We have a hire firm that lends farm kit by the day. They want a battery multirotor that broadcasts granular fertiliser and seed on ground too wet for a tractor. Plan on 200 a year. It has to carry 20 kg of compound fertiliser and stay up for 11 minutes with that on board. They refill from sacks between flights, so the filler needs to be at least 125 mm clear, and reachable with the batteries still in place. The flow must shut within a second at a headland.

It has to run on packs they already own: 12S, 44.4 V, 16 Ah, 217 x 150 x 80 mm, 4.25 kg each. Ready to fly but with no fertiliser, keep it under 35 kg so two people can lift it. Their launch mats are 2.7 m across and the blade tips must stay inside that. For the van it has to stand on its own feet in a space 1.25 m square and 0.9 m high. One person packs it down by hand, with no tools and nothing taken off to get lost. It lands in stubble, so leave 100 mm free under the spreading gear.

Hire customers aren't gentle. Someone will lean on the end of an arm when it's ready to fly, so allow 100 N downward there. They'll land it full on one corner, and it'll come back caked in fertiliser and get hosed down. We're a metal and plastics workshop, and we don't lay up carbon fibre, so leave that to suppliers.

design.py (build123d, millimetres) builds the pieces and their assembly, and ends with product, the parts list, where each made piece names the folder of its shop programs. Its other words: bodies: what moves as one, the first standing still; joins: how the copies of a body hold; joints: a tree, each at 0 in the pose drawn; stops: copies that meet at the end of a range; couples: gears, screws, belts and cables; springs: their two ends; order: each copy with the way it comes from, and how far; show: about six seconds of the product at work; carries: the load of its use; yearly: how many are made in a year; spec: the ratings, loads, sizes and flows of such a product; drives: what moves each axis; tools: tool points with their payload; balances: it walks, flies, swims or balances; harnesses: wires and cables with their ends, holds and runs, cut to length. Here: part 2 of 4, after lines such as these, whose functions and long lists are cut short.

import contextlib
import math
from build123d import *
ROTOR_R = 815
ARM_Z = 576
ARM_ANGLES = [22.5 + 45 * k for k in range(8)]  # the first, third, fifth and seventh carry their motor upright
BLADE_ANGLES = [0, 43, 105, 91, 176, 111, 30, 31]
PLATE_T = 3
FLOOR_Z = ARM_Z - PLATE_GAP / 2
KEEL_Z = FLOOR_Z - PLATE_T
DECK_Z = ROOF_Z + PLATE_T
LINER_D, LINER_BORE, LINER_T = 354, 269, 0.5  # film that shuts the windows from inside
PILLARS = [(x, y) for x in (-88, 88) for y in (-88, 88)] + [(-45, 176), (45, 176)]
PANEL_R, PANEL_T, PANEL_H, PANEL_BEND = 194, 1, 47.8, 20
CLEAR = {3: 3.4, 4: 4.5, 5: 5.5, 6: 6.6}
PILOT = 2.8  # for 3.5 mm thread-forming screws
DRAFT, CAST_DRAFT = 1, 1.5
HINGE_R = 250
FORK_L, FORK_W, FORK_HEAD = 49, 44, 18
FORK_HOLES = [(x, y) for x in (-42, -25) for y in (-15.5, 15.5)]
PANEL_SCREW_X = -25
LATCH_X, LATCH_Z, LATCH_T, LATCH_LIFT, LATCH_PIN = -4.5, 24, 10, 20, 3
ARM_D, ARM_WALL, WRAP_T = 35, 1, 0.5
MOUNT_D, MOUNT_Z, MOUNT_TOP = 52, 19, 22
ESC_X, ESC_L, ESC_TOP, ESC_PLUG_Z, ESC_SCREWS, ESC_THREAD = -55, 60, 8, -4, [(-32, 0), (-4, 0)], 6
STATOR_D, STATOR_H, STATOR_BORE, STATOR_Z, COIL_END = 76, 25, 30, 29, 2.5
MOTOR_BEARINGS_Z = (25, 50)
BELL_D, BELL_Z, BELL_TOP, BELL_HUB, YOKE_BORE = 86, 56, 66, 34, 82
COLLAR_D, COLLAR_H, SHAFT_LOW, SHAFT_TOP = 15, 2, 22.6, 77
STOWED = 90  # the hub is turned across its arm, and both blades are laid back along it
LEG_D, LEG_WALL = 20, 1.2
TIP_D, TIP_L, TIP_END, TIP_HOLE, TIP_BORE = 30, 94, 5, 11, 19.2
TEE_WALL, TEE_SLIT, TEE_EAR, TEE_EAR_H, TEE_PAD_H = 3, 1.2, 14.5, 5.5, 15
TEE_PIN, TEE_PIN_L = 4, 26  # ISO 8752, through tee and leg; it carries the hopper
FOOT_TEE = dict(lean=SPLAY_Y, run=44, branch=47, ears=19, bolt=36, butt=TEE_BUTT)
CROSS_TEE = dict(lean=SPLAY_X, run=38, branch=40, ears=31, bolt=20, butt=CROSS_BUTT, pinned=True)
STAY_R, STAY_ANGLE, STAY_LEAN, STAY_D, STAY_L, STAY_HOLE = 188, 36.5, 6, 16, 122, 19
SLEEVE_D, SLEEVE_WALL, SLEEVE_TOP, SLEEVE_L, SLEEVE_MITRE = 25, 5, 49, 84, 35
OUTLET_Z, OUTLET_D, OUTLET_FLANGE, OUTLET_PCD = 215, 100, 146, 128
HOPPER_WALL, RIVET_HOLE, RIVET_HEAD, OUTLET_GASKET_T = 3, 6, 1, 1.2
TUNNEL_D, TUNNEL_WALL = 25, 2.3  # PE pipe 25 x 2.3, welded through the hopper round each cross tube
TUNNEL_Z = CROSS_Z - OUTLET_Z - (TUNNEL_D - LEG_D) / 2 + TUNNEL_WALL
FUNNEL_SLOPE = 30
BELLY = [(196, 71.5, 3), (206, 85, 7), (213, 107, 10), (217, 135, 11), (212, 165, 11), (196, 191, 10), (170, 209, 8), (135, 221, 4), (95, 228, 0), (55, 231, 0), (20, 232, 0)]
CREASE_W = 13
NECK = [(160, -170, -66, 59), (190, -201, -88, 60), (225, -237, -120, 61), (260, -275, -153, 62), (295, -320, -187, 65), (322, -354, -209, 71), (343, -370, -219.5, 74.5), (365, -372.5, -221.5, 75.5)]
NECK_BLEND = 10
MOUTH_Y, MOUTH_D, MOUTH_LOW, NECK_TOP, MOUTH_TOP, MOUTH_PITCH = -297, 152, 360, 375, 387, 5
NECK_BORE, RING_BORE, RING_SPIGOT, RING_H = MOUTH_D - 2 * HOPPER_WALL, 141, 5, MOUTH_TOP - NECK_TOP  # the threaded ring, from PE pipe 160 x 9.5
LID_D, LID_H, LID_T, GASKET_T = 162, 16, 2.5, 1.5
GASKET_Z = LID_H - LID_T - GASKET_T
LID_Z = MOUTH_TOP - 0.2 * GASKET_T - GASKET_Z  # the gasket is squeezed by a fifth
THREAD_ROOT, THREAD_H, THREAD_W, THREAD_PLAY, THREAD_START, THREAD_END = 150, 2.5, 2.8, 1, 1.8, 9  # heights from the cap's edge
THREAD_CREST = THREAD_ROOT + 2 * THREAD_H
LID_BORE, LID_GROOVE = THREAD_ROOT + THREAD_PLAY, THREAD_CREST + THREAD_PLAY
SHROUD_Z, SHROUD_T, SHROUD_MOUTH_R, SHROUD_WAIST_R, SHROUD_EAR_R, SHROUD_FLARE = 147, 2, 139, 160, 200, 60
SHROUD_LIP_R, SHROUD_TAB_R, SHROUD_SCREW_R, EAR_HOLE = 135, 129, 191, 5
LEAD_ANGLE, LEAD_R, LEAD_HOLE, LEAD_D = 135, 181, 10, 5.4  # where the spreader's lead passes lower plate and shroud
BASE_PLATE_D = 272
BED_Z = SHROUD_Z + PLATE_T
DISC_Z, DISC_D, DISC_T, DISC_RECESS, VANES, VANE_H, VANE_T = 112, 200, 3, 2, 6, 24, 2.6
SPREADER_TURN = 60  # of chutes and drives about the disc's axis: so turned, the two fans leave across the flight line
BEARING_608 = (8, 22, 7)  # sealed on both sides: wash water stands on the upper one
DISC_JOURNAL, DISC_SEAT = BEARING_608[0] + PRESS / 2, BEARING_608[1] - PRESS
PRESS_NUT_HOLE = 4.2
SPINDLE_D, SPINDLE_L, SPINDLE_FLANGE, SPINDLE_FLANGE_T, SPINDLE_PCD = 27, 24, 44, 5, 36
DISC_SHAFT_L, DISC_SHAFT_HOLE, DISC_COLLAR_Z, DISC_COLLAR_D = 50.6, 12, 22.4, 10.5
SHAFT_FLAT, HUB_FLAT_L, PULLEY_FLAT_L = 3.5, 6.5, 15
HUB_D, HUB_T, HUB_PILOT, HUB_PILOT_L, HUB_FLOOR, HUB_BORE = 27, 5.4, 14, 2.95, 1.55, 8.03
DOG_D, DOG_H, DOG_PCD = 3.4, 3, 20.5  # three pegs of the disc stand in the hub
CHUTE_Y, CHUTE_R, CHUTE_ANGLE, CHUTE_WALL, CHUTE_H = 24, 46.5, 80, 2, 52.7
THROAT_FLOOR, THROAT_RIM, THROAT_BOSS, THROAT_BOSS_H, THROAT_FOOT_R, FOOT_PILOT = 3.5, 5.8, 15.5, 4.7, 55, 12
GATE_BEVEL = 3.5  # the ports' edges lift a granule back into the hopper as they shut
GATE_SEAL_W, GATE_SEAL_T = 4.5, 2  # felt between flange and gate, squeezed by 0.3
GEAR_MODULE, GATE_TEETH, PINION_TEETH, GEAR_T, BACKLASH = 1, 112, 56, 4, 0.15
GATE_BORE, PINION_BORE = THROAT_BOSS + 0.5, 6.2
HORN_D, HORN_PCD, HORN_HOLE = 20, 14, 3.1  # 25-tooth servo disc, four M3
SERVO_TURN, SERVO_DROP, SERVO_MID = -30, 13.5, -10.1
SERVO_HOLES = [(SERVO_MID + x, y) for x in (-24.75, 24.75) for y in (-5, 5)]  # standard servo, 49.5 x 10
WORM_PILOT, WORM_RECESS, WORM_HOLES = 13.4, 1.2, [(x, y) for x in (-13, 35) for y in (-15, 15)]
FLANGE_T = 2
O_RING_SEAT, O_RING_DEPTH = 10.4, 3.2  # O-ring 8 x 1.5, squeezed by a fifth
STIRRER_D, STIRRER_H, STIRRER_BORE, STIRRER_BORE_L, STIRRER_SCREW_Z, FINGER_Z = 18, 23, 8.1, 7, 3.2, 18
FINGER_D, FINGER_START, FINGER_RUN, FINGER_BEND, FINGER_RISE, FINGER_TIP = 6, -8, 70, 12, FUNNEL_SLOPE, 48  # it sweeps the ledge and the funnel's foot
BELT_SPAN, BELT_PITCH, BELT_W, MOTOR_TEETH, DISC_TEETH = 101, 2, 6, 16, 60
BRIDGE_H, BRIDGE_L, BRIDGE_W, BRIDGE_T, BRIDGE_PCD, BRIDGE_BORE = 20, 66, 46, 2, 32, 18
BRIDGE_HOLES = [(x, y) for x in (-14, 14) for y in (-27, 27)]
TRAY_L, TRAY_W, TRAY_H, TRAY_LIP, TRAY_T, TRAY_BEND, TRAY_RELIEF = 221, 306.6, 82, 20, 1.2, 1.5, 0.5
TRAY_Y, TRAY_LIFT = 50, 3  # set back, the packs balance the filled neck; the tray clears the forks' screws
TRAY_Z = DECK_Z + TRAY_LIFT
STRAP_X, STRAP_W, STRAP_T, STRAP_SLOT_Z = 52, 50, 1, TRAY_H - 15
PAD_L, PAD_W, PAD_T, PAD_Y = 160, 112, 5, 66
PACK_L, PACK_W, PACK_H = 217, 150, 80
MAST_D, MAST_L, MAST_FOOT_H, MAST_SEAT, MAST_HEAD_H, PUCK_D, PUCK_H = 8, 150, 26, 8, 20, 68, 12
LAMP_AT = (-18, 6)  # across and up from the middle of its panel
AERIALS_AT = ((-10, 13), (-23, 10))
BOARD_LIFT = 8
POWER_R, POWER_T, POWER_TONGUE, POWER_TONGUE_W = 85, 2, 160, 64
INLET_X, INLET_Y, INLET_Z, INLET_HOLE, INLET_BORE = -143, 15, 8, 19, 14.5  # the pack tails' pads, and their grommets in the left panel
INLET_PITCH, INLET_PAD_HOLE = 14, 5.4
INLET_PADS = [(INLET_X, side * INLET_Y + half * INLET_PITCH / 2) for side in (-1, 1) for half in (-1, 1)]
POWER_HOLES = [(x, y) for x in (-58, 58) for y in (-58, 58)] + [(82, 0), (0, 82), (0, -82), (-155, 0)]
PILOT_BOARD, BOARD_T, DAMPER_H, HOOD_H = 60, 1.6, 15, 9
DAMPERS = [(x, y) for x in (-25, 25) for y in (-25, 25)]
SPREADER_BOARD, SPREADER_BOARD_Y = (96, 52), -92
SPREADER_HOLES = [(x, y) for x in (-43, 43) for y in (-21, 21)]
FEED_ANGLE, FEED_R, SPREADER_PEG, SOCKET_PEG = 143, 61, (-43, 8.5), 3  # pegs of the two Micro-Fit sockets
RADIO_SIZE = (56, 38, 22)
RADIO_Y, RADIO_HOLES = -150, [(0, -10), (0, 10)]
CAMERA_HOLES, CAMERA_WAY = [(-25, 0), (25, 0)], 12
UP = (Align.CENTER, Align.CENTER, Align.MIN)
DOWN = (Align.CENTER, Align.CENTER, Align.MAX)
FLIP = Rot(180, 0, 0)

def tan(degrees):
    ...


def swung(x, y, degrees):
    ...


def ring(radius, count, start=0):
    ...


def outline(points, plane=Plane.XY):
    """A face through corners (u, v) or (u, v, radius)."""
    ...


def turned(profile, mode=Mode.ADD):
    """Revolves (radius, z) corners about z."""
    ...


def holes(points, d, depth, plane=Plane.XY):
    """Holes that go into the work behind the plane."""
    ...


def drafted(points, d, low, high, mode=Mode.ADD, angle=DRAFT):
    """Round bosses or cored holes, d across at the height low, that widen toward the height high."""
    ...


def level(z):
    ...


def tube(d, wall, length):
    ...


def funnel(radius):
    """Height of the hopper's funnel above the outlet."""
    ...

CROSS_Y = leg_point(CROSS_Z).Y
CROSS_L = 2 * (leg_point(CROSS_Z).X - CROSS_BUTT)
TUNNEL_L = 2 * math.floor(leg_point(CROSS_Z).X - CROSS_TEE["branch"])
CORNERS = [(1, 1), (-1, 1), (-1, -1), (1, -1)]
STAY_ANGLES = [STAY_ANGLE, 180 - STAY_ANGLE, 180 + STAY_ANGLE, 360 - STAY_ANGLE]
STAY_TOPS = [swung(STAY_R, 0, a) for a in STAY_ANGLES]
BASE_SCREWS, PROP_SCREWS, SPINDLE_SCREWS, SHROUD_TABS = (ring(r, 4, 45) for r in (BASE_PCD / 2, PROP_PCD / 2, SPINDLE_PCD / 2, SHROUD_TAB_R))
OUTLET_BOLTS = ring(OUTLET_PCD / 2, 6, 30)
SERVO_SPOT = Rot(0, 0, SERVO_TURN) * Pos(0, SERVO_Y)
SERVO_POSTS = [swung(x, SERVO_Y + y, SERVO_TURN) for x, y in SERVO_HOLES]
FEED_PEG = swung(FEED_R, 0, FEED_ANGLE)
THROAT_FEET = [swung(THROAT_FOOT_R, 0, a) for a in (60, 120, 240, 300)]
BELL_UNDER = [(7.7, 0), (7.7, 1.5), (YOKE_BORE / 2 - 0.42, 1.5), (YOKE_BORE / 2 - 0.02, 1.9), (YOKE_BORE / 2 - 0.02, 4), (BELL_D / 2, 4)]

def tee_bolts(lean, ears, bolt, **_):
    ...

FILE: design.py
def tee(lean, run, branch, ears, bolt, butt, pinned=False):
    """A tube tee, slit along its branch at z = 0: the run lies along x, and the branch leans from y."""
    r, mouth = LEG_D / 2 + TEE_WALL, Plane(Rot(0, 0, lean) * Pos(0, branch) * Rot(-90, 0, 0))
    ear_spots, bolt_spot = tee_bolts(lean, ears, bolt)
    with BuildPart() as fitting:
        Cylinder(r, run, rotation=(0, 90, 0))
        with Locations(mouth):
            Cylinder(r - 0.3, branch, align=DOWN)
        with Locations(*ear_spots):
            Cylinder(4.3, 2 * TEE_EAR_H)
        for side in (level(r), -level(-r)):
            holes([(x, y * side.y_dir.Y) for x, y in ear_spots], 6.6, r - TEE_EAR_H, side)
        with Locations(bolt_spot):
            Cylinder(4, 2 * TEE_PAD_H)
        Cylinder(LEG_D / 2, run, rotation=(0, 90, 0), mode=Mode.SUBTRACT)
        holes([(0, 0)], LEG_D, branch - butt + 0.5, mouth)
        Box(2 * run, 2 * branch, TEE_SLIT, align=(Align.CENTER, Align.MIN, Align.CENTER), mode=Mode.SUBTRACT)
        holes(ear_spots + [bolt_spot], CLEAR[3], 2 * TEE_PAD_H, level(TEE_PAD_H))
        if pinned:
            holes([(0, 0)], TEE_PIN, 2 * r, level(r))
    return fitting.part


def make_skid_tee():
    return tee(**FOOT_TEE)


def make_cross_tee():
    return tee(**CROSS_TEE)


def make_skid_tip():
    r, bore = TIP_D / 2, TIP_BORE / 2
    with BuildPart() as tip:
        turned([(bore + 1, 0), (r, 0), (r, TIP_L, 3), (TIP_HOLE / 2, TIP_L), (TIP_HOLE / 2, TIP_L - TIP_END), (bore, TIP_L - TIP_END), (bore, 2)])
    return tip.part


def make_hopper_stay():
    seat = Plane(Rot(0, -STAY_LEAN, 0))
    with BuildPart() as stay:  # z runs down from the lower plate
        turned([(0, -2), (STAY_D / 2, -2), (STAY_D / 2, STAY_L), (0, STAY_L)])
        split(bisect_by=seat)
        holes([(0, 0)], 5, STAY_HOLE, -seat)
    return stay.part


def make_stay_sleeve():
    with BuildPart() as sleeve:
        add(tube(SLEEVE_D, SLEEVE_WALL, SLEEVE_L + SLEEVE_D))
        split(bisect_by=Plane(Pos(0, 0, SLEEVE_L) * Rot(0, SLEEVE_MITRE, 0)), keep=Keep.BOTTOM)
    return sleeve.part


# ---------------------------------------------------------------- hopper and spreader


def belly(wall):
    """The round belly with its four creases, wall inside the skin."""
    rows = [(r, funnel(r), 0) for r in range(69, 182, 14)] + BELLY
    turns = sorted([a + d for a in STAY_ANGLES for d in (-22, -13, -8, -5, -2.5, 0, 2.5, 5, 8, 13, 22)] + [0, 74, 90, 106, 180, 254, 270, 286])
    sections = []
    for before, (r, z, depth), after in zip(rows[:1] + rows, rows, rows[1:] + rows[-1:]):
        along = (Vector(r - before[0], z - before[1]) / max(math.dist(before[:2], (r, z)), 1) + Vector(after[0] - r, after[1] - z) / max(math.dist(after[:2], (r, z)), 1)).normalized()
        dent = lambda turn: depth * max(math.exp(-((math.radians(turn - a) * r / (CREASE_W + wall / 3)) ** 2)) for a in STAY_ANGLES)
        points = [Vector(*swung(r - wall * along.Y - dent(turn), 0, turn), z + wall * along.X) for turn in turns]
        sections.append(Wire([Edge.make_spline(points, periodic=True, parameters=turns + [360])]))
    return Solid.make_loft(sections)


def neck(wall):
    sections = []
    for before, (z, front, back, half), after in zip(NECK[:1] + NECK, NECK, NECK[1:] + NECK[-1:]):
        inset = [wall * math.hypot(1, (after[i] - before[i]) / (after[0] - before[0])) for i in (1, 2, 3)]
        front, back, half = front + inset[0], back - inset[1], half - inset[2]
        points = [Vector(half * x, (front + back + (back - front) * y) / 2, z) for x, y in ring(1, 16, 67.5)]
        sections.append(Wire([Edge.make_spline(points, periodic=True, parameters=list(range(17)))]))
    return Solid.make_loft(sections)


def hopper_body(wall=0, spare=0):
    """The hopper's skin, or the room inside it; spare lengthens the mouth."""
    with BuildPart() as body:
        add(belly(wall))
        split(bisect_by=level(wall))
        add(neck(wall))
        fillet([edge for edge in body.edges() if edge.is_closed and NECK[0][0] < (edge @ 0).Z < BELLY[-1][1] and (edge @ 0).Y < NECK[0][2]], NECK_BLEND + wall)
        with Locations((0, MOUTH_Y, MOUTH_LOW + wall)):
            Cylinder(MOUTH_D / 2 - wall, NECK_TOP - MOUTH_LOW - wall + spare, align=UP)
    return body.part


def shroud_screw_seats(off):
    """Planes on the funnel, off outside its skin and facing out, at the shroud's six ears; from the outlet."""
    return [Plane(Rot(0, 0, 60 * k) * Pos(SHROUD_SCREW_R, 0, funnel(SHROUD_SCREW_R)) * Rot(0, 180 - FUNNEL_SLOPE, 0) * Pos(0, 0, off)) for k in range(6)]


def thread_turn(inner, outer, z):
    """One right-hand turn of the groove of the filler's square thread, from the height z."""
    section = outline([(inner, z - THREAD_W / 2), (outer, z - THREAD_W / 2), (outer, z + THREAD_W / 2), (inner, z + THREAD_W / 2)], Plane.XZ)
    return Solid.sweep(section, Edge.make_helix(MOUTH_PITCH, MOUTH_PITCH, outer, (0, 0, z)), is_frenet=True)


def make_hopper():
    with BuildPart() as hopper:
        add(hopper_body())
        add(hopper_body(HOPPER_WALL, 1), mode=Mode.SUBTRACT)
        holes([(0, 0)], OUTLET_D, 2 * HOPPER_WALL, -Plane.XY)
        holes(OUTLET_BOLTS, RIVET_HOLE, 2 * HOPPER_WALL, -Plane.XY)
        for seat in shroud_screw_seats(2):
            holes([(0, 0)], RIVET_HOLE, 8, seat)
        holes([(side * CROSS_Y, TUNNEL_Z) for side in (-1, 1)], TUNNEL_D, CROSS_L, Plane.YZ.offset(CROSS_L / 2))
    return hopper.part


def make_hopper_tunnel():
    return tube(TUNNEL_D, TUNNEL_WALL, TUNNEL_L)


RING_SEAT = NECK_BORE - 0.2
RING_RIM = [(THREAD_CREST / 2, RING_H - 3.3), (THREAD_ROOT / 2 - 0.1, RING_H - 0.8), (THREAD_ROOT / 2 - 0.4, RING_H)]  # leads the cap on
RING_THREAD_START = LID_Z - NECK_TOP + THREAD_START - MOUTH_PITCH / 2


def make_neck_ring():
    bore, seat, crest = RING_BORE / 2, RING_SEAT / 2, THREAD_CREST / 2
    with BuildPart() as piece:
        turned([(bore, -RING_SPIGOT), (seat, -RING_SPIGOT), (seat, 0), (crest, 0), *RING_RIM, (bore, RING_H)])
        for turn in range(-1, 3):
            add(thread_turn(THREAD_ROOT / 2, crest + 1, RING_THREAD_START + turn * MOUTH_PITCH), mode=Mode.SUBTRACT)
    return piece.part


def cap_moulding():
    r, bore = LID_D / 2, LID_BORE / 2
    with BuildPart() as cap:
        turned([(bore + 0.12, 1.6), (bore + 1.7, 0), (r, 0), (r - 0.1, 5), (r - 0.6, 5.6), (r - 0.7, 10.5), (r - 1.2, 11.1), (r - 1.3, LID_H, 2), (0, LID_H), (0, LID_H - LID_T), (bore, LID_H - LID_T)])
    return cap.part


def make_filler_cap():
    with BuildPart() as cap:
        add(cap_moulding())
        holes([(0, 0)], LID_GROOVE + 0.2, GASKET_Z - THREAD_END, level(GASKET_Z))  # the thread's run-out
        for turn in (-1, 0, 1):
            add(thread_turn(LID_BORE / 2 - 1, LID_GROOVE / 2, THREAD_START + turn * MOUTH_PITCH), mode=Mode.SUBTRACT)
    return cap.part


def make_cap_gasket():
    return tube(LID_BORE + 1, 7.5, GASKET_T)


SHROUD_GAP = RIVET_HEAD


def shroud_profile(t):
    """The shroud's inner face, or the face t outside it, from the centre line to beyond the ears; from the base plate's underside."""
    flare = lambda r, off: OUTLET_Z - SHROUD_Z + funnel(r) - off / math.cos(math.radians(FUNNEL_SLOPE))
    return [(0, -t), (SHROUD_MOUTH_R + 0.85 * t, -t, 3 + t), (SHROUD_WAIST_R + 0.7 * t, flare(SHROUD_WAIST_R + 0.7 * t, SHROUD_GAP + t), SHROUD_FLARE - t), (208, flare(208, SHROUD_GAP + t))]


def shroud_lead_seat():
    """The plane on the shroud's outer face where the lead's grommet sits."""
    low, high = (Vector(p[0], 0, p[1]).rotate(Axis.Z, LEAD_ANGLE) for p in shroud_profile(SHROUD_T)[1:3])
    across = Vector(swung(0, 1, LEAD_ANGLE))
    return Plane(low + (high - low) * 0.6, across, across.cross(high - low))


def shroud_rim():
    """Six ears; between them the rim dips under the cross tubes."""
    points = []
    for ear in range(0, 360, 60):
        points += [(*swung(SHROUD_EAR_R, y, ear), 4) for y in (-11, 11)]
        points.append((*swung(197, 0, ear + 30), 300) if ear % 180 == 60 else (*swung(179, 0, ear + (43 if ear % 180 == 0 else 17)), 80))
    return outline(points)


def shroud_mouth():
    with BuildSketch() as mouth:
        Circle(SHROUD_LIP_R)
        with PolarLocations(SHROUD_TAB_R + 14, 4, 45):
            Circle(20, mode=Mode.SUBTRACT)
        fillet(mouth.vertices().filter_by(lambda v: min(abs(v.X), abs(v.Y)) > 1 and abs(abs(v.X) - abs(v.Y)) > 1), 9)
    return mouth.sketch


def make_shroud():
    with BuildPart() as shroud:
        turned(shroud_profile(SHROUD_T) + shroud_profile(0)[::-1])
        extrude(shroud_rim(), 200, both=True, mode=Mode.INTERSECT)
        extrude(shroud_mouth(), 5, both=True, mode=Mode.SUBTRACT)
        holes(SHROUD_TABS, CLEAR[3], SHROUD_T)
        holes([(0, 0)], LEAD_HOLE, 3 * SHROUD_T, shroud_lead_seat().offset(1))
        for seat in shroud_screw_seats(4):
            holes([(0, 0)], EAR_HOLE, 6, Plane(Pos(0, 0, OUTLET_Z - SHROUD_Z) * seat.location))
    return shroud.part


def chute(grow=0, turn=0):
    """One of the two passages beside the drives, through which the granules fall."""
    r, y, spread = CHUTE_R + grow, CHUTE_Y - grow, grow / math.cos(math.radians(CHUTE_ANGLE / 2))
    with BuildSketch() as passage:
        add(outline([(side * (v * tan(CHUTE_ANGLE / 2) + spread), v) for side, v in ((-1, y), (1, y), (1, 2 * r), (-1, 2 * r))]))
        Circle(r, mode=Mode.INTERSECT)
        fillet(passage.vertices(), 3.5 + grow)
    return Rot(0, 0, turn) * passage.face()


BASE_PLATE_HOLES = SPINDLE_SCREWS + [(x - BELT_SPAN, y) for x, y in BRIDGE_HOLES] + [(x, y + SPREADER_BOARD_Y) for x, y in SPREADER_HOLES]
BASE_PLATE_BORE, BASE_PLATE_DRAIN = 19, 8
BASE_PLATE_NUTS = [swung(x, y, -SPREADER_TURN) for x, y in SHROUD_TABS]


def make_base_plate():
    with BuildPart() as plate:
        Cylinder(BASE_PLATE_D / 2, PLATE_T, align=UP)
        extrude([chute(), chute(turn=180)], PLATE_T, both=True, mode=Mode.SUBTRACT)
        holes([(0, 0)], BASE_PLATE_BORE, PLATE_T, level(PLATE_T))
        holes(BASE_PLATE_HOLES, CLEAR[3], PLATE_T, level(PLATE_T))
        holes(THROAT_FEET, 4, PLATE_T, level(PLATE_T))
        holes(BASE_PLATE_NUTS, PRESS_NUT_HOLE, PLATE_T, level(PLATE_T))
        holes(ring(SHROUD_TAB_R - 4, 3, 60), BASE_PLATE_DRAIN, PLATE_T, level(PLATE_T))  # wash water runs out here
    return plate.part


def make_throat():
    floor, lean = CHUTE_H + THROAT_FLOOR, CHUTE_H * tan(0.6 * DRAFT)
    rim = GEAR_MODULE * GATE_TEETH / 2 + 2
    with BuildPart() as throat:
        with BuildSketch(level(CHUTE_H)):
            Circle(OUTLET_FLANGE / 2)
            with Locations(SERVO_SPOT * Pos(SERVO_MID, -10)):
                RectangleRounded(62, 50, 5)
        extrude(amount=THROAT_FLOOR, taper=DRAFT)
        turned([(rim, floor), (rim + 2.7, floor), (rim + 2.6, floor + THROAT_RIM), (rim + 0.1, floor + THROAT_RIM)])  # rim round the gate, open for the pinion
        drafted([tuple(SERVO_SPOT.position)[:2]], GEAR_MODULE * PINION_TEETH + 5, floor, floor + THROAT_RIM, Mode.SUBTRACT)
        drafted(OUTLET_BOLTS, 8.6, floor + THROAT_RIM, floor)
        drafted([(0, 0)], THROAT_BOSS, floor + THROAT_BOSS_H, floor)
        drafted(THROAT_FEET, 7.6, 0, CHUTE_H)
        drafted(SERVO_POSTS, 6.8, CHUTE_H + 2.5 - SERVO_DROP, CHUTE_H)
        for side in (0, 180):
            loft([chute(CHUTE_WALL, side), Pos(0, 0, CHUTE_H) * chute(CHUTE_WALL + lean, side)], ruled=True)
            loft([chute(0, side), Pos(0, 0, floor) * chute(lean, side)], ruled=True, mode=Mode.SUBTRACT)
        drafted(THROAT_FEET, 3.6, FOOT_PILOT + 2, floor, Mode.SUBTRACT)
        drafted(THROAT_FEET, PILOT - 0.2, FOOT_PILOT, 0, Mode.SUBTRACT)
        drafted(SERVO_POSTS, PILOT - 0.1, floor, CHUTE_H - SERVO_DROP, Mode.SUBTRACT)
        drafted(OUTLET_BOLTS, CLEAR[4], CHUTE_H, floor + THROAT_RIM, Mode.SUBTRACT)
        drafted([(0, 0)], 8.6, CHUTE_H, floor + THROAT_RIM, Mode.SUBTRACT)
        holes([(0, 0)], WORM_PILOT, WORM_RECESS, level(CHUTE_H + WORM_RECESS))
        holes([(0, 0)], O_RING_SEAT, O_RING_DEPTH, level(CHUTE_H + O_RING_DEPTH))
        drafted([tuple(SERVO_SPOT.position)[:2]], HORN_D + 3, CHUTE_H, floor, Mode.SUBTRACT)
        with Locations(*[(x, y, floor) for x, y in WORM_HOLES]):
            CounterSinkHole(CLEAR[4] / 2, 4.78, THROAT_FLOOR, 90)
    return throat.part


def gear_outline(teeth):
    """Involute spur teeth, 20 degrees, with one tooth on x."""
    pitch = GEAR_MODULE * teeth / 2
    base, root, tip = pitch * math.cos(math.radians(20)), pitch - 1.25 * GEAR_MODULE, pitch + GEAR_MODULE
    involute = lambda r: math.tan(math.acos(base / r)) - math.acos(base / r)
    half = lambda r: math.degrees((math.pi * GEAR_MODULE / 2 - BACKLASH) / (2 * pitch) + involute(pitch) - involute(r))
    spot = lambda k, r, side: swung(r, 0, 360 * k / teeth + side * half(r))
    edges = []
    for k in range(teeth):
        edges += [Edge.make_three_point_arc(*(spot(k, r, -1) for r in (root, pitch, tip))), Edge.make_line(spot(k, tip, -1), spot(k, tip, 1)),
                  Edge.make_three_point_arc(*(spot(k, r, 1) for r in (tip, pitch, root))), Edge.make_line(spot(k, root, 1), spot(k + 1, root, -1))]
    return Face(Wire(edges))


def make_gate():
    with BuildPart() as gate:
        extrude(gear_outline(GATE_TEETH), GEAR_T)
        extrude([chute(), chute(turn=180)], GEAR_T, both=True, mode=Mode.SUBTRACT)
        for side in (0, 180):
            loft([Pos(0, 0, GEAR_T - GATE_BEVEL) * chute(0, side), Pos(0, 0, GEAR_T) * chute(GATE_BEVEL, side)], ruled=True, mode=Mode.SUBTRACT)
        holes([(0, 0)], GATE_BORE, GEAR_T, level(GEAR_T))
    return gate.part


def make_gate_pinion():
    with BuildPart() as pinion:
        extrude(gear_outline(PINION_TEETH), GEAR_T)
        holes([(0, 0)], PINION_BORE, GEAR_T, level(GEAR_T))
        holes(ring(HORN_PCD / 2, 4), HORN_HOLE, GEAR_T, level(GEAR_T))
    return pinion.part


def outlet_ring(thickness, hole, outside):
    with BuildPart() as piece:
        add(tube(outside, (outside - OUTLET_D) / 2, thickness))
        holes(OUTLET_BOLTS, hole, thickness, level(thickness))
    return piece.part


def make_gate_flange():
    return outlet_ring(FLANGE_T, CLEAR[4], OUTLET_FLANGE)


def make_gate_seal():
    return tube(OUTLET_D + 2 * GATE_SEAL_W, GATE_SEAL_W, GATE_SEAL_T)


def make_outlet_gasket():
    return outlet_ring(OUTLET_GASKET_T, 9.6, OUTLET_FLANGE - 2)


def make_stirrer_hub():
    r = STIRRER_D / 2
    with BuildPart() as hub:
        turned([(0, 0), (r, 0), (r, STIRRER_H), (0, STIRRER_H)])
        holes([(0, 0)], STIRRER_BORE, STIRRER_BORE_L, -Plane.XY)
        holes([(0, STIRRER_SCREW_Z)], 4, r, Plane.YZ.offset(r))
        holes([(0, FINGER_Z)], FINGER_D + 0.1, 2 * r, Plane.YZ.offset(r))
    return hub.part


def make_stirrer_finger():
    with BuildPart() as finger:
        with BuildLine(Plane.XZ):
            run = Line((0, 0), (FINGER_RUN, 0))
            bend = CenterArc((FINGER_RUN, FINGER_BEND), FINGER_BEND, -90, FINGER_RISE)
            PolarLine(bend @ 1, FINGER_TIP, FINGER_RISE)
        with BuildSketch(Plane.YZ):
            Circle(FINGER_D / 2)
        sweep()
    return finger.part


SPINDLE_OUTSIDE = [(SPINDLE_D / 2 - 0.5, 0), (SPINDLE_D / 2, 0.5), (SPINDLE_D / 2, SPINDLE_L - SPINDLE_FLANGE_T), (SPINDLE_FLANGE / 2, SPINDLE_L - SPINDLE_FLANGE_T), (SPINDLE_FLANGE / 2, SPINDLE_L)]
SPINDLE_WAIST = 19


def make_spindle_housing():
    r, w, waist = DISC_SEAT / 2, BEARING_608[2], SPINDLE_WAIST / 2
    with BuildPart() as housing:  # the seal goes in from below, both bearings from above
        turned(SPINDLE_OUTSIDE + [(r + 0.4, SPINDLE_L), (r, SPINDLE_L - 0.4), (r, w + 1), (waist, w + 1), (waist, w), (r, w), (r, 0.4), (r + 0.4, 0)])
        holes(SPINDLE_SCREWS, 3, SPINDLE_FLANGE_T, level(SPINDLE_L))
    return housing.part


DISC_SHAFT_LOW = [(3.6, 0), (DISC_JOURNAL / 2, 0.4), (DISC_JOURNAL / 2, DISC_COLLAR_Z), (DISC_COLLAR_D / 2, DISC_COLLAR_Z)]

DISC_SHAFT_HIGH = [(DISC_COLLAR_D / 2, DISC_COLLAR_Z + 2), (DISC_JOURNAL / 2, DISC_COLLAR_Z + 2), (DISC_JOURNAL / 2, DISC_SHAFT_L - 0.4), (3.6, DISC_SHAFT_L)]


def make_disc_shaft():
    with BuildPart() as shaft:
        turned([(0, 0)] + DISC_SHAFT_LOW + DISC_SHAFT_HIGH + [(0, DISC_SHAFT_L)])
        with Locations((SHAFT_FLAT + 2, 0)):
            Box(4, 8, HUB_FLAT_L, align=UP, mode=Mode.SUBTRACT)
        with Locations((SHAFT_FLAT + 2, 0, DISC_SHAFT_L)):
            Box(4, 8, PULLEY_FLAT_L, align=DOWN, mode=Mode.SUBTRACT)
        holes([(0, 0)], 4, DISC_SHAFT_HOLE, -Plane.XY)
    return shaft.part


DOGS = ring(DOG_PCD / 2, 3, 60)
HUB_OUTSIDE = [(HUB_PILOT / 2 - 0.4, -HUB_PILOT_L), (HUB_PILOT / 2, 0.4 - HUB_PILOT_L), (HUB_PILOT / 2, 0), (HUB_D / 2, 0), (HUB_D / 2, HUB_T)]
HUB_INSIDE = [(HUB_BORE / 2 + 0.3, HUB_T), (HUB_BORE / 2, HUB_T - 0.3), (HUB_BORE / 2, HUB_FLOOR - HUB_PILOT_L)]


def make_disc_hub():
    """The disc lies against z = 0; its washer seats on the pilot, so that the screw clamps steel on steel."""
    with BuildPart() as hub:
        turned(HUB_OUTSIDE + HUB_INSIDE + [(CLEAR[4] / 2, HUB_FLOOR - HUB_PILOT_L), (CLEAR[4] / 2, -HUB_PILOT_L)])
        holes(DOGS, DOG_D + 0.1, HUB_T, level(HUB_T))
        holes([(0, HUB_T / 2)], 3, HUB_D / 2, Plane.YZ.offset(HUB_D / 2))
    return hub.part


def disc_vane():
    r, lean = DISC_D / 2, VANE_H * tan(DRAFT)
    with BuildPart() as vane:
        extrude(outline([(24, DISC_T), (r - 1, DISC_T), (r - 5, VANE_H, 1), (60, VANE_H, 10), (25, 9)], Plane.XZ), VANE_T, both=True)
        extrude(outline([(-VANE_T / 2, 0), (VANE_T / 2, 0), (VANE_T / 2 - lean, VANE_H), (lean - VANE_T / 2, VANE_H)], Plane.YZ), r, mode=Mode.INTERSECT)
    return vane.part


def make_spreader_disc():
    r, seat = DISC_D / 2, DISC_RECESS + DISC_T
    with BuildPart() as disc:  # the collar round the spindle keeps granules from the seal
        turned([(0, DISC_RECESS), (13.5, DISC_RECESS), (14.5, 0), (79, 0), (79.5, -0.6), (81, -0.6), (81.5, 0), (r - 0.05, 0, 1), (r, DISC_T), (16.8, DISC_T), (16.5, 18), (14.5, 18), (14.2, seat), (0, seat)])
        with PolarLocations(0, VANES):
            add(disc_vane())
        drafted(DOGS, DOG_D - 0.1, seat + DOG_H, seat)
        holes([(0, 0)], HUB_PILOT + 0.1, DISC_T, level(seat))
    return disc.part


def make_motor_bridge():
    with BuildPart() as bridge:
        with BuildSketch():
            RectangleRounded(BRIDGE_W, BRIDGE_L, 6)
            Circle(BRIDGE_BORE / 2, mode=Mode.SUBTRACT)
            with Locations(*BRIDGE_HOLES):  # slots, to tension the belt
                SlotOverall(CLEAR[3] + 2, CLEAR[3], mode=Mode.SUBTRACT)
        extrude(amount=BRIDGE_T)
        holes(ring(BRIDGE_PCD / 2, 4, 45), CLEAR[3], BRIDGE_T, level(BRIDGE_T))
    return bridge.part


# ---------------------------------------------------------------- boards


def power_board_corners():
    """An octagon with a flat toward each arm, and a tongue for the shunts and the pack tails."""
    corners, w = ring(POWER_R / math.cos(math.radians(22.5)), 8), POWER_TONGUE_W / 2
    x = corners[4][0] + w * tan(22.5)
    return corners[:4] + [(x, w), (-POWER_TONGUE, w), (-POWER_TONGUE, -w), (x, -w)] + corners[5:]


def rectangle_corners(length, width):
    return [(sx * length / 2, sy * width / 2) for sx, sy in CORNERS]


def bare_board(corners, thickness, screws, peg=None, pads=()):
    with BuildPart() as board:
        extrude(outline(corners), thickness)
        holes(screws, 3.2, thickness, level(thickness))
        if peg:
            holes([peg], SOCKET_PEG, thickness, level(thickness))
        if pads:
            holes(pads, INLET_PAD_HOLE, thickness, level(thickness))
    return board.part


def make_power_board():
    return bare_board(power_board_corners(), POWER_T, POWER_HOLES + DAMPERS, FEED_PEG, INLET_PADS)


def make_flight_controller():
    return bare_board(rectangle_corners(PILOT_BOARD, PILOT_BOARD), BOARD_T, DAMPERS)


def make_spreader_board():
    return bare_board(rectangle_corners(*SPREADER_BOARD), BOARD_T, SPREADER_HOLES, SPREADER_PEG)


def make_controller_hood():
    with BuildPart() as hood:
        with BuildSketch():
            RectangleRounded(PILOT_BOARD, PILOT_BOARD, 4)
        extrude(amount=HOOD_H)
        with BuildSketch():  # open on all four sides for the plugs
            Rectangle(PILOT_BOARD, 42)
            Rectangle(42, PILOT_BOARD)
        extrude(amount=HOOD_H - 1.6, mode=Mode.SUBTRACT)
        holes(DAMPERS, CLEAR[3], HOOD_H, level(HOOD_H))
    return hood.part


# ---------------------------------------------------------------- bought parts


def hexagon(across, low, height, mode=Mode.ADD):
    extrude(outline(ring(across / math.sqrt(3), 6), level(low)), height, mode=mode)


def shank(d, length):
    return [(0, -length), (0.38 * d, -length), (d / 2, 0.12 * d - length)]


def make_cap_screw(d, length):
    r, key = {3: (2.75, 2.5), 4: (3.5, 3), 6: (5, 5)}[d]
    with BuildPart() as screw:
        turned(shank(d, length) + [(d / 2, 0), (r, 0), (r, 0.9 * d), (0.9 * r, d), (0, d)])
        hexagon(key, 0.45 * d, d, Mode.SUBTRACT)
    return screw.part


def make_button_screw(d, length):
    r, h, key = 0.95 * d, 0.55 * d, {3: 2, 4: 2.5, 5: 3}[d]
    with BuildPart() as screw:
        turned(shank(d, length) + [(d / 2, 0), (r, 0), (r, 0.2 * h), (0.78 * r, 0.66 * h), (0.46 * r, h), (0, h)])
        hexagon(key, 0.35 * h, h, Mode.SUBTRACT)
    return screw.part


def make_countersunk_screw(d, length):
    with BuildPart() as screw:
        turned(shank(d, length) + [(d / 2, -0.62 * d), (1.12 * d, 0), (0, 0)])
        hexagon(2.5, -1.5, 2, Mode.SUBTRACT)
    return screw.part


def make_tapping_screw(d, length):
    r, h = 0.94 * d, 0.83 * d
    with BuildPart() as screw:
        turned([(0, -length), (0.1 * d, -length), (d / 2, 0.8 * d - length), (d / 2, 0), (r, 0), (r, 0.58 * h), (0.68 * r, h), (0, h)])
        with Locations(Pos(0, 0, h), Pos(0, 0, h) * Rot(0, 0, 90)):
            Box(d, 0.8, h, mode=Mode.SUBTRACT)
    return screw.part


def make_set_screw(d, length):
    with BuildPart() as screw:
        turned(shank(d, length) + [(d / 2, 0), (0, 0)])
        hexagon(d / 2, -d / 2, d, Mode.SUBTRACT)
    return screw.part


def make_nut(d, across, height, collar=0):
    """A plain nut, a standoff, or with a collar a nylon-insert nut."""
    with BuildPart() as nut:
        hexagon(across, 0, height)
        if collar:
            turned([(0, height), (0.47 * across, height), (0.4 * across, height + collar), (0, height + collar)])
        Hole(d / 2)
    return nut.part


def make_dowel(d, length):
    with BuildPart() as pin:
        Cylinder(d / 2, length, align=UP)
        chamfer(pin.edges().filter_by(GeomType.CIRCLE), 0.3)
    return pin.part


def make_spring_pin():
    r = TEE_PIN / 2 + 0.02
    with BuildPart() as pin:  # as driven in; free, it is 4.5 across
        turned([(1.2, 0), (r - 0.3, 0), (r, 0.7), (r, TEE_PIN_L - 0.7), (r - 0.3, TEE_PIN_L), (1.2, TEE_PIN_L)])
        with Locations((r, 0)):
            Box(TEE_PIN, 0.3, TEE_PIN_L, align=UP, mode=Mode.SUBTRACT)
    return pin.part


def make_o_ring(bore, cord):
    with BuildPart() as seal:
        Torus((bore + cord) / 2, cord / 2)
    return seal.part


def make_e_clip():
    with BuildPart() as clip:
        with BuildSketch():
            Circle(5.5)
            Circle(2.5, mode=Mode.SUBTRACT)
            add(outline([(0, -2), (6, -2.6), (6, 2.6), (0, 2)]), mode=Mode.SUBTRACT)
        extrude(amount=0.7)
    return clip.part


def make_circlip():
    groove, lug, back = 5.75, 3.3, 1.8
    with BuildPart() as clip:
        with BuildSketch():
            with Locations((0, 0.2 * back)):
                Circle(groove + 0.8 * back)
            with Locations((-3.35, -0.6 * groove), (3.35, -0.6 * groove)):
                Rectangle(3.4, groove + lug, align=(Align.CENTER, Align.MAX))
            Circle(groove + lug, mode=Mode.INTERSECT)
            Circle(groove, mode=Mode.SUBTRACT)
            Rectangle(3.3, groove + 2 * lug, align=(Align.CENTER, Align.MAX), mode=Mode.SUBTRACT)
        extrude(amount=1)
        holes([(-3.35, -6.5), (3.35, -6.5)], 1.7, 1, level(1))
    return clip.part


def make_inner_ring(bore, outside, width):
    return tube(bore + 0.32 * (outside - bore), 0.16 * (outside - bore), width)


def make_outer_ring(bore, outside, width):
    return tube(outside, 0.34 * (outside - bore) - 0.05, width)


def make_pivot_bush():
    with BuildPart() as bush:
        turned([(3, -5), (3.7, -5), (4.025, -4.5), (4.025, 0), (6, 0), (6, 1), (3, 1)])
    return bush.part


def make_shaft_seal():
    r, w = BEARING_608[0] / 2, BEARING_608[2]
    section = [(0.93, 0), (1, 0.1), (1, 0.9), (0.93, 1), (0.72, 1), (0.72, 0.28), (0.3, 0.28), (0.25, 0.42), (0.36, 0.8), (0.3, 0.95), (0.23, 0.95), (0, 0.72), (0.205, 0.28), (0.22, 0)]
    with BuildPart() as seal:
        turned([(r + a * (w + 0.1), b * w) for a, b in section])
    return seal.part


def make_grommet(hole, bore, panel):
    r = hole / 2
    with BuildPart() as grommet:
        turned([(bore / 2, 2, 0.4), (r + 2, 2, 0.8), (r + 2, 0), (r, 0), (r, -panel), (r + 0.8, -panel), (r - 0.5, -panel - 3), (bore / 2, -panel - 3, 0.4)])
    return grommet.part


def make_rivet_nut():
    with BuildPart() as nut:
        turned([(2.35, RIVET_HEAD), (4.5, RIVET_HEAD), (4.5, 0), (RIVET_HOLE / 2, 0), (RIVET_HOLE / 2, -10), (2, -10), (2, -5.5), (2.35, -5.5)])
    return nut.part


def make_press_nut():
    with BuildPart() as nut:
        turned([(1.5, 1.5), (2.8, 1.5), (2.8, 0), (2.15, 0), (2.15, -1.5), (1.5, -1.5)])
    return nut.part


def make_damper():
    with BuildPart() as damper:
        turned(shank(3, 5.5) + [(1.5, 0), (3.5, 0), (3.5, 2), (2.8, DAMPER_H / 2, 10), (3.5, DAMPER_H - 2), (3.5, DAMPER_H), (0, DAMPER_H)])
        holes([(0, 0)], 3, 6.5, level(DAMPER_H))
    return damper.part


def make_stator():
    r = STATOR_D / 2
    with BuildPart() as stator:
        with BuildSketch():
            Circle(r)
            with PolarLocations(0, 36):
                add(outline([(24, -0.9), (r - 1.5, -2), (r - 1.5, -0.7), (r + 1, -0.7), (r + 1, 0.7), (r - 1.5, 0.7), (r - 1.5, 2), (24, 0.9)]).rotate(Axis.Z, 5), mode=Mode.SUBTRACT)
            Circle(STATOR_BORE / 2, mode=Mode.SUBTRACT)
        extrude(amount=STATOR_H)
        with BuildSketch(level(-COIL_END)):
            with PolarLocations(0, 36):
                add(outline([(25, -1.9), (r - 2.5, -2.8), (r - 2.5, 2.8), (25, 1.9)]))
        extrude(amount=STATOR_H + 2 * COIL_END)
    return stator.part


YOKE_Z = STATOR_Z - 1
YOKE_H = BELL_Z + BELL_UNDER[-1][1] - YOKE_Z


def make_magnet_ring():
    with BuildPart() as yoke:
        with BuildSketch(level(STATOR_Z - YOKE_Z)):
            Circle(YOKE_BORE / 2 + 1)
            Circle(STATOR_D / 2 + 0.5, mode=Mode.SUBTRACT)
            with PolarLocations(YOKE_BORE / 2 - 2, 40):
                Rectangle(5, 1.2, mode=Mode.SUBTRACT)
        extrude(amount=STATOR_H)
        add(tube(BELL_D, (BELL_D - YOKE_BORE) / 2, YOKE_H))
    return yoke.part


ESC_R, ESC_PLAY = ARM_D / 2 - ARM_WALL, 0.3


def make_speed_controller():
    with BuildPart() as esc:  # its round side is the heat spreader
        with BuildSketch(Plane.YZ.offset(ESC_X)):
            with Locations((0, -ESC_PLAY / 2)):
                Circle(ESC_R - ESC_PLAY / 2)
            with Locations((0, ESC_TOP)):
                Rectangle(ARM_D, ARM_D, align=(Align.CENTER, Align.MAX), mode=Mode.INTERSECT)
        extrude(amount=ESC_L)
        holes(ESC_SCREWS, 3, ESC_THREAD, level(ESC_THREAD - ESC_R))
    return esc.part


def make_servo_case():
    with BuildPart() as case:
        with BuildSketch(level(-26.7)):
            with Locations((SERVO_MID, 0)):
                RectangleRounded(40.4, 20, 1)
        extrude(amount=36.7)
        with BuildSketch():
            with Locations((SERVO_MID, 0)):
                RectangleRounded(54.5, 20, 1.6)
        extrude(amount=2.5)
        with Locations((0, 0, 10)):
            Cylinder(6.5, 1.5, align=UP)
        holes(SERVO_HOLES, 4.4, 2.5, level(2.5))
        holes([(0, 0)], 6, 6, level(11.6))
    return case.part


def servo_spline(z, play=0):
    """25-tooth servo spline, 5.9 across."""
    return outline([p for pair in zip(ring(2.95 + play, 25), ring(2.7 + play, 25, 180 / 25)) for p in pair], level(z))


def make_servo_output():
    with BuildPart() as output:
        turned([(0, 5.6), (2.95, 5.6), (2.95, 11), (2.5, 11.5), (0, 11.5)])
        extrude(servo_spline(11.5), 3.9)
        holes([(0, 0)], 3, 6.5, level(15.4))
    return output.part


def make_servo_disc():
    with BuildPart() as horn:
        turned([(1.6, 0), (HORN_D / 2, 0), (HORN_D / 2, -3), (4.5, -3), (4.5, -5.1), (1.6, -5.1)])
        extrude(servo_spline(-5.1, 0.02), 3.4, mode=Mode.SUBTRACT)
        holes(ring(HORN_PCD / 2, 4), 3, 3)
    return horn.part


def make_worm_gear_motor():
    with BuildPart() as unit:
        with BuildSketch():
            with Locations((11, 0)):
                RectangleRounded(58, 40, 3)
        extrude(amount=-33)
        Cylinder(6.5, 1, align=UP)
        with Locations(Pos(40, 0, -16.5) * Rot(0, 90, 0)):
            Cylinder(15.75, 52, align=UP)
            Cylinder(6.3, 54.4, align=UP)
        with Locations((96, -10.4, -16.5), (96, 10.4, -16.5)):  # solder tags
            Box(8, 0.5, 2.8)
        holes([(0, 0)], 8.1, 34, level(1))
        holes(WORM_HOLES, 4, 8)
    return unit.part


def make_worm_gear_shaft():
    with BuildPart() as shaft:
        turned([(0, -33), (4, -33), (4, 14.6), (3.6, 15), (0, 15)])
        with Locations((7, 0, 15)):
            Box(8, 8, 12, align=DOWN, mode=Mode.SUBTRACT)
    return shaft.part


def make_disc_motor():
    with BuildPart() as motor:
        turned([(0, -1.5), (8.9, -1.5), (8.9, 0), (21, 0), (21, 44, 2), (0, 44)])
        holes([(0, 0)], 5.1, 41.5, level(40))
        holes(ring(BRIDGE_PCD / 2, 4, 45), 3, 6, level(6))
    return motor.part


def make_disc_motor_shaft():
    with BuildPart() as shaft:
        turned([(0, -19), (2.5, -19), (2.5, 40), (0, 40)])
        with Locations((4, 0, -19)):
            Box(4, 5, 14, align=UP, mode=Mode.SUBTRACT)
    return shaft.part


def pitch_radius(teeth):
    return teeth * BELT_PITCH / (2 * math.pi)


def make_pulley(teeth, flange, hub, hub_length, bore, screw):
    r = pitch_radius(teeth) - 0.254
    with BuildPart() as pulley:
        with BuildSketch(level(hub_length + 1)):
            Circle(r)
            with PolarLocations(r, teeth):
                Rectangle(1.5, 1.3, mode=Mode.SUBTRACT)
        extrude(amount=7)
        with Locations((0, 0, hub_length), (0, 0, hub_length + 8)):
            Cylinder(flange / 2, 1, align=UP)
        Cylinder(hub / 2, hub_length, align=UP)
        Hole(bore / 2)
        holes([(0, hub_length / 2)], screw, hub / 2, Plane.YZ.offset(hub / 2))
    return pulley.part


def belt_point(s, h):
    """The point s along the belt from the motor's pulley, h outside its pitch line."""
    r1, r2 = pitch_radius(MOTOR_TEETH), pitch_radius(DISC_TEETH)
    a = math.asin((r1 - r2) / BELT_SPAN)
    run, wrap = BELT_SPAN * math.cos(a), r2 * (math.pi - 2 * a)
    if s <= run:
        return (r1 + h) * math.sin(a) + s * math.cos(a), (r1 + h) * math.cos(a) - s * math.sin(a)
    if s <= run + wrap:
        t = math.pi / 2 - a - (s - run) / r2
        return BELT_SPAN + (r2 + h) * math.cos(t), (r2 + h) * math.sin(t)
    s -= run + wrap
    if s <= run:
        return BELT_SPAN + (r2 + h) * math.sin(a) - s * math.cos(a), -(r2 + h) * math.cos(a) - s * math.sin(a)
    t = a - math.pi / 2 - (s - run) / r1
    return (r1 + h) * math.cos(t), (r1 + h) * math.sin(t)


def make_timing_belt():
    back, tooth = 0.376, [(-0.62, -0.254), (-0.3, -0.96), (0.3, -0.96), (0.62, -0.254)]
    r1, r2 = pitch_radius(MOTOR_TEETH), pitch_radius(DISC_TEETH)
    (x1, y1), (x2, y2) = belt_point(0, back), belt_point(math.sqrt(BELT_SPAN**2 - (r2 - r1) ** 2), back)
    with BuildPart() as belt:
        with BuildSketch():
            with BuildLine():
                ThreePointArc((x1, y1), (-r1 - back, 0), (x1, -y1))
                Line((x1, -y1), (x2, -y2))
                ThreePointArc((x2, -y2), (BELT_SPAN + r2 + back, 0), (x2, y2))
                Line((x2, y2), (x1, y1))
            make_face()
            add(outline([belt_point((k + 0.5) * BELT_PITCH + u, h) for k in range(140) for u, h in tooth]), mode=Mode.SUBTRACT)
        extrude(amount=BELT_W / 2, both=True)
    return belt.part


def make_battery_pack():
    with BuildPart() as pack:  # ribbed case between two end caps, handle at the lead end
        with BuildSketch(Plane.YZ):
            with Locations((0, PACK_H / 2)):
                RectangleRounded(PACK_W - 4, PACK_H, 4)
            with Locations(*[(side * y, z) for side in (-1, 1) for y in (46, 51, 56) for z in (0, PACK_H)]):
                Rectangle(2.5, 2, mode=Mode.SUBTRACT)
        extrude(amount=PACK_L / 2 - 10, both=True)
        for x, length in ((PACK_L / 2, -18), (-PACK_L / 2, 28)):
            with BuildSketch(Plane.YZ.offset(x)):
                with Locations((0, PACK_H / 2)):
                    RectangleRounded(PACK_W, PACK_H + 1, 3)
            extrude(amount=length)
        x = -PACK_L / 2
        extrude(outline([(x, -40), (x - 18, -32, 8), (x - 18, 32, 8), (x, 40), (x, 35), (x - 14, 29, 5), (x - 14, -29, 5), (x, -35)], level(PACK_H / 2 - 12)), 18)
    return pack.part


def make_battery_strap():
    """Over both packs, down inside each wall, out through its slot, and back over the rim onto itself."""
    t, wall, top, slot = STRAP_T, TRAY_W / 2, TRAY_T + PAD_T + PACK_H, STRAP_SLOT_Z + 2
    inside = wall - TRAY_T
    half = [(inside - t, top), (inside - t, slot - t), (wall + t, slot - t), (wall + t, top + t), (wall - 1, top + 2 * t), (wall - 60, top + 2 * t), (wall - 60, top + t)]
    with BuildPart() as strap:
        extrude(outline(half + [(-y, z) for y, z in half[::-1]], Plane.YZ), STRAP_W / 2, both=True)
        with Locations(*[(0, side * (wall - TRAY_T / 2), slot) for side in (-1, 1)]):
            Box(STRAP_W, TRAY_T, TRAY_H - slot, align=UP, mode=Mode.SUBTRACT)
    return strap.part


def make_satellite_puck():
    r = PUCK_D / 2
    with BuildPart() as puck:
        turned([(0, 0), (r, 0, 2), (r, PUCK_H - 3, 5), (r / 2, PUCK_H, 40), (0, PUCK_H)])
        with Locations(Pos(r, 0, 3.5) * Rot(0, 90, 0)):
            Cylinder(2.5, 4)
    return puck.part


def make_status_lamp():
    with BuildPart() as lamp:
        turned([(0, -18), (8, -18), (8, 0), (9.5, 0), (9.5, 2), (8, 2), (8, 7, 4.8), (0, 7)])
    return lamp.part


def make_aerial(reach, length, tip):
    """A whip on an elbow; its M6 x 0.75 stem goes through the panel at z = 0."""
    with BuildPart() as aerial:
        turned([(0, -7), (3, -7), (3, 0), (4.3, 0), (4.3, reach), (0, reach)])
        with Locations(Pos(0, -6, reach) * Rot(-90, 0, 0)):
            Cone(5.2, tip / 2, length, align=UP)
        fillet(aerial.faces().sort_by(Axis.Y)[-1].edges(), 1.5)
    return aerial.part


def make_radio():
    with BuildPart() as radio:
        with BuildSketch():
            RectangleRounded(*RADIO_SIZE[:2], 3)
        extrude(amount=RADIO_SIZE[2])
        with Locations(*[(x, 0, RADIO_SIZE[2]) for x in range(-20, 21, 5)]):
            Box(2.5, RADIO_SIZE[1], 4, mode=Mode.SUBTRACT)
        holes(RADIO_HOLES, 3, 6, level(6))
    return radio.part


def make_camera():
    with BuildPart() as camera:  # a lens between two lamps
        with BuildSketch():
            SlotOverall(74, 27)
        extrude(amount=22)
        fillet(camera.faces().sort_by(Axis.Z)[-1].edges(), 2)
        Cylinder(8, 26, align=UP)
        holes([(-23, 0), (23, 0)], 15, 2, level(22))
        holes([(0, 0)], 11, 1.5, level(26))
        holes(CAMERA_HOLES, 3, 7, level(7))
    return camera.part


# ---------------------------------------------------------------- where each copy sits, in the order of assembly
# Every screw in a metal thread without a locknut is set with medium threadlocker.

PLACES, BODIES, JOINS, JOINTS, STOPS, SPRINGS, COUPLES, DRIVES, ORDER = {}, {"frame": []}, [], [], [], [], [], [], []
BENCHES = [ORDER]
ABOVE, BELOW = Vector(0, 0, 1), Vector(0, 0, -1)


def spot(place, x=0, y=0, z=0):
    return [round(v, 3) for v in (place * Pos(x, y, z)).position]


def way(place, x=0, y=0, z=1):
    return [round(v, 6) for v in ((place * Pos(x, y, z)).position - place.position).normalized()]


def copy(name, place, body="frame"):
    PLACES.setdefault(name, []).append(place)
    BODIES.setdefault(body, []).append(f"{name}-{len(PLACES[name])}")
    return BODIES[body][-1]


def put(names, side, travel):
    BENCHES[-1].append({"put": names, "from": list(side), "travel": travel} if BENCHES[-1] else {"put": names})
    return names


def fit_all(name, places, body="frame", side=None, travel=40):
    """Copies that go in together, from their own +z unless another side is given."""
    return put([copy(name, p, body) for p in places], way(places[0]) if side is None else side, travel)


def fit(name, place, body="frame", side=None, travel=40):
    return fit_all(name, [place], body, side, travel)[0]


def lay(name, place, how, body="frame"):
    BENCHES[-1].append({"put": [copy(name, place, body)], "in_place": how})
    return BODIES[body][-1]


def join(how, first, *others):
    JOINS.extend([first, other, how] for other in others)


@contextlib.contextmanager
def group(name, side, travel):
    BENCHES.append([])
    yield
    steps = BENCHES.pop()
    BENCHES[-1].append({"group": name, "steps": steps})
    put(["@" + name], side, travel)


def over(place, points, z=0):
    return [place * Pos(x, y, z) for x, y in points]


def under(place, points, z=0):
    return [p * FLIP for p in over(place, points, z)]


def hinge(name, on, at, axis, **more):
    JOINTS.append({"name": name, "type": "hinge", "on": on, "moves": name, "at": at, "axis": axis, **more})


def bearing(name, place, housing, fixed, turning, side):
    outer, inner = put([copy(name + " outer ring", place, fixed), copy(name + " inner ring", place, turning)], side, 40)
    join("press", outer, housing)
    return inner


def hinge_place(k):
    return Rot(0, 0, ARM_ANGLES[k]) * Pos(HINGE_R, 0, ARM_Z)


def pod_place(k):
    return Rot(0, 0, ARM_ANGLES[k]) * Pos(ROTOR_R, 0, ARM_Z) * Rot(180 * (k % 2), 0, 0)


def hub_stowed(k):
    """The turn that sets a propeller's hub across its arm."""
    return {f"rotor {k + 1}": ((BLADE_ANGLES[k] - ARM_ANGLES[k]) * (-1) ** k + STOWED) % 360}


def blades_stowed(k):
    """The swings that then lay its two blades back along the arm."""
    return {f"blade {2 * k + 1}": -STOWED, f"blade {2 * k + 2}": STOWED}


def ready_to_fold(k):
    return {f"latch {k + 1}": LATCH_LIFT, **hub_stowed(k), **blades_stowed(k)}


def panel_face(angle):
    return Rot(0, 0, angle) * Pos(PANEL_R + PANEL_T, 0, ARM_Z) * Plane.YZ.location


CENTRE = Pos()
POWER_Z = FLOOR_Z + BOARD_LIFT
PILOT_Z = POWER_Z + POWER_T + DAMPER_H
RADIO = Pos(0, RADIO_Y, FLOOR_Z + LINER_T)
TRAY = Pos(0, TRAY_Y, TRAY_Z)
INLET_GROMMETS = over(panel_face(180), [(INLET_Y, INLET_Z), (-INLET_Y, INLET_Z)])
MAST_HOLE = FORK_HOLES[0]  # the mast's stud takes the place of this screw of the first fork
MAST = hinge_place(0) * Pos(*MAST_HOLE, DECK_Z - ARM_Z) * Rot(0, 0, -50)
PUCK = MAST * Pos(0, 0, MAST_L + 2 * MAST_SEAT)
OUTLET = Pos(0, 0, OUTLET_Z)
PLATE_GROMMET, SHROUD_GROMMET = Pos(*swung(LEAD_R, 0, LEAD_ANGLE), FLOOR_Z), Pos(0, 0, SHROUD_Z) * shroud_lead_seat().location
GATE_Z = BED_Z + CHUTE_H + THROAT_FLOOR + 0.1
SPREADER = Rot(0, 0, SPREADER_TURN)
WORM = SPREADER * Pos(0, 0, BED_Z + CHUTE_H)
SERVO = WORM * SERVO_SPOT * Pos(0, 0, -SERVO_DROP)
DISC_MOTOR = SPREADER * Pos(-BELT_SPAN, 0, BED_Z + BRIDGE_H + BRIDGE_T)


def build_frame():
    plate = fit("Lower plate", Pos(0, 0, KEEL_Z))
    join("glue", fit("Window liner", Pos(0, 0, FLOOR_Z)), plate)
    join("snap", fit("Plate grommet", PLATE_GROMMET), plate)
    fit_all("Root fork", [hinge_place(k) for k in range(8)], travel=80)
    fit_all("Fork screw", [p for k in range(8) for p in under(hinge_place(k), FORK_HOLES, KEEL_Z - ARM_Z)])
    for angle in range(0, 360, 45):
        name = {90: "Camera panel", 180: "Inlet panel", 225: "Aerial panel", 315: "Lamp panel"}.get(angle, "Side panel")
        fit(name, Rot(0, 0, angle) * Pos(PANEL_R, 0, ARM_Z), side=way(panel_face(angle)), travel=80)
    for k in range(8):
        for side in (-1, 1):
            fit("Panel screw", hinge_place(k) * Pos(PANEL_SCREW_X, side * (FORK_W / 2 + PANEL_T)) * Rot(-90 * side, 0, 0), travel=12)
    join("snap", "Inlet panel-1", *fit_all("Inlet grommet", INLET_GROMMETS))
    fit("Camera", panel_face(90))
    fit_all("Short screw", under(panel_face(90), CAMERA_HOLES, -PANEL_T))
    fit("Status lamp", panel_face(315) * Pos(*LAMP_AT))
    fit_all("Lamp nut", under(panel_face(315), [LAMP_AT], -PANEL_T))

    stays = [Rot(0, 0, a) * Pos(STAY_R, 0, KEEL_Z) * Rot(0, 180 + STAY_LEAN, 0) for a in STAY_ANGLES]
    rods = fit_all("Hopper stay", stays, side=BELOW)
    fit_all("Stay screw", over(CENTRE, STAY_TOPS, FLOOR_Z), travel=70)
    for rod, place in zip(rods, stays):
        join("press", fit("Stay sleeve", place * Pos(0, 0, SLEEVE_TOP), travel=100), rod)

    fit("Hanging aerial", panel_face(225) * Pos(*AERIALS_AT[0]) * Rot(0, 0, 180))
    fit("Stub aerial", panel_face(225) * Pos(*AERIALS_AT[1]))
    fit_all("Aerial nut", [p * Rot(0, 0, 90) for p in under(panel_face(225), AERIALS_AT, -PANEL_T)])
    fit("Radio", RADIO, travel=70)
    fit_all("Pillar", over(CENTRE, PILLARS, FLOOR_Z), travel=70)
    fit_all("Plate screw", under(CENTRE, PILLARS, KEEL_Z) + under(RADIO, RADIO_HOLES, -PLATE_T - LINER_T))
    fit_all("Board standoff", over(CENTRE, POWER_HOLES + DAMPERS, FLOOR_Z), travel=70)
    fit_all("Short screw", under(CENTRE, POWER_HOLES + DAMPERS, KEEL_Z))
    fit("Power board", Pos(0, 0, POWER_Z), travel=70)
    fit_all("Short screw", over(CENTRE, POWER_HOLES, POWER_Z + POWER_T), travel=70)
    fit_all("Damper", over(CENTRE, DAMPERS, POWER_Z + POWER_T), travel=70)
    fit("Flight controller", Pos(0, 0, PILOT_Z))
    fit("Controller hood", Pos(0, 0, PILOT_Z + BOARD_T))
    fit_all("Ear screw", over(CENTRE, DAMPERS, PILOT_Z + BOARD_T + HOOD_H))


def build_motor(k):
    pod, fold, rotor = pod_place(k), f"fold {k + 1}", f"rotor {k + 1}"
    out, back = way(pod), way(pod * FLIP)
    spun = pod * Rot(0, 0, (BLADE_ANGLES[k] - ARM_ANGLES[k]) * (-1) ** k)
    base = fit("Motor base", pod * Pos(0, 0, MOUNT_TOP), fold)
    foot, head = (pod * Pos(0, 0, z) for z in MOTOR_BEARINGS_Z)
    stator = fit("Stator", pod * Pos(0, 0, STATOR_Z), fold)
    with group(f"bell {k + 1}", out, 60):  # the base is warmed to 80 C, so only the inner rings are pressed
        bell = fit("Motor bell", spun * Pos(0, 0, BELL_Z), rotor)
        shaft = fit("Motor shaft", spun * Pos(0, 0, SHAFT_LOW), rotor, travel=60)
        magnets = fit("Magnet ring", spun * Pos(0, 0, YOKE_Z), rotor, back)
        upper = bearing("Motor bearing", head, base, fold, rotor, back)
    lower = bearing("Motor bearing", foot, base, fold, rotor, back)
    join("snap", lay("Circlip", spun * Pos(0, 0, MOTOR_BEARINGS_Z[0] - 1), "opened", rotor), shaft)
    fit("Motor holder", pod, fold, back)
    fit_all("Motor screw", under(pod, BASE_SCREWS, MOUNT_Z), fold)
    join("glue", stator, base)
    join("glue", magnets, bell)
    join("press", shaft, bell, upper, lower)
    hinge(rotor, fold, spot(pod), back)
    DRIVES.append({"joint": rotor, "by": [stator, magnets], "rated": 2.7, "peak": 4, "speed": 27000})
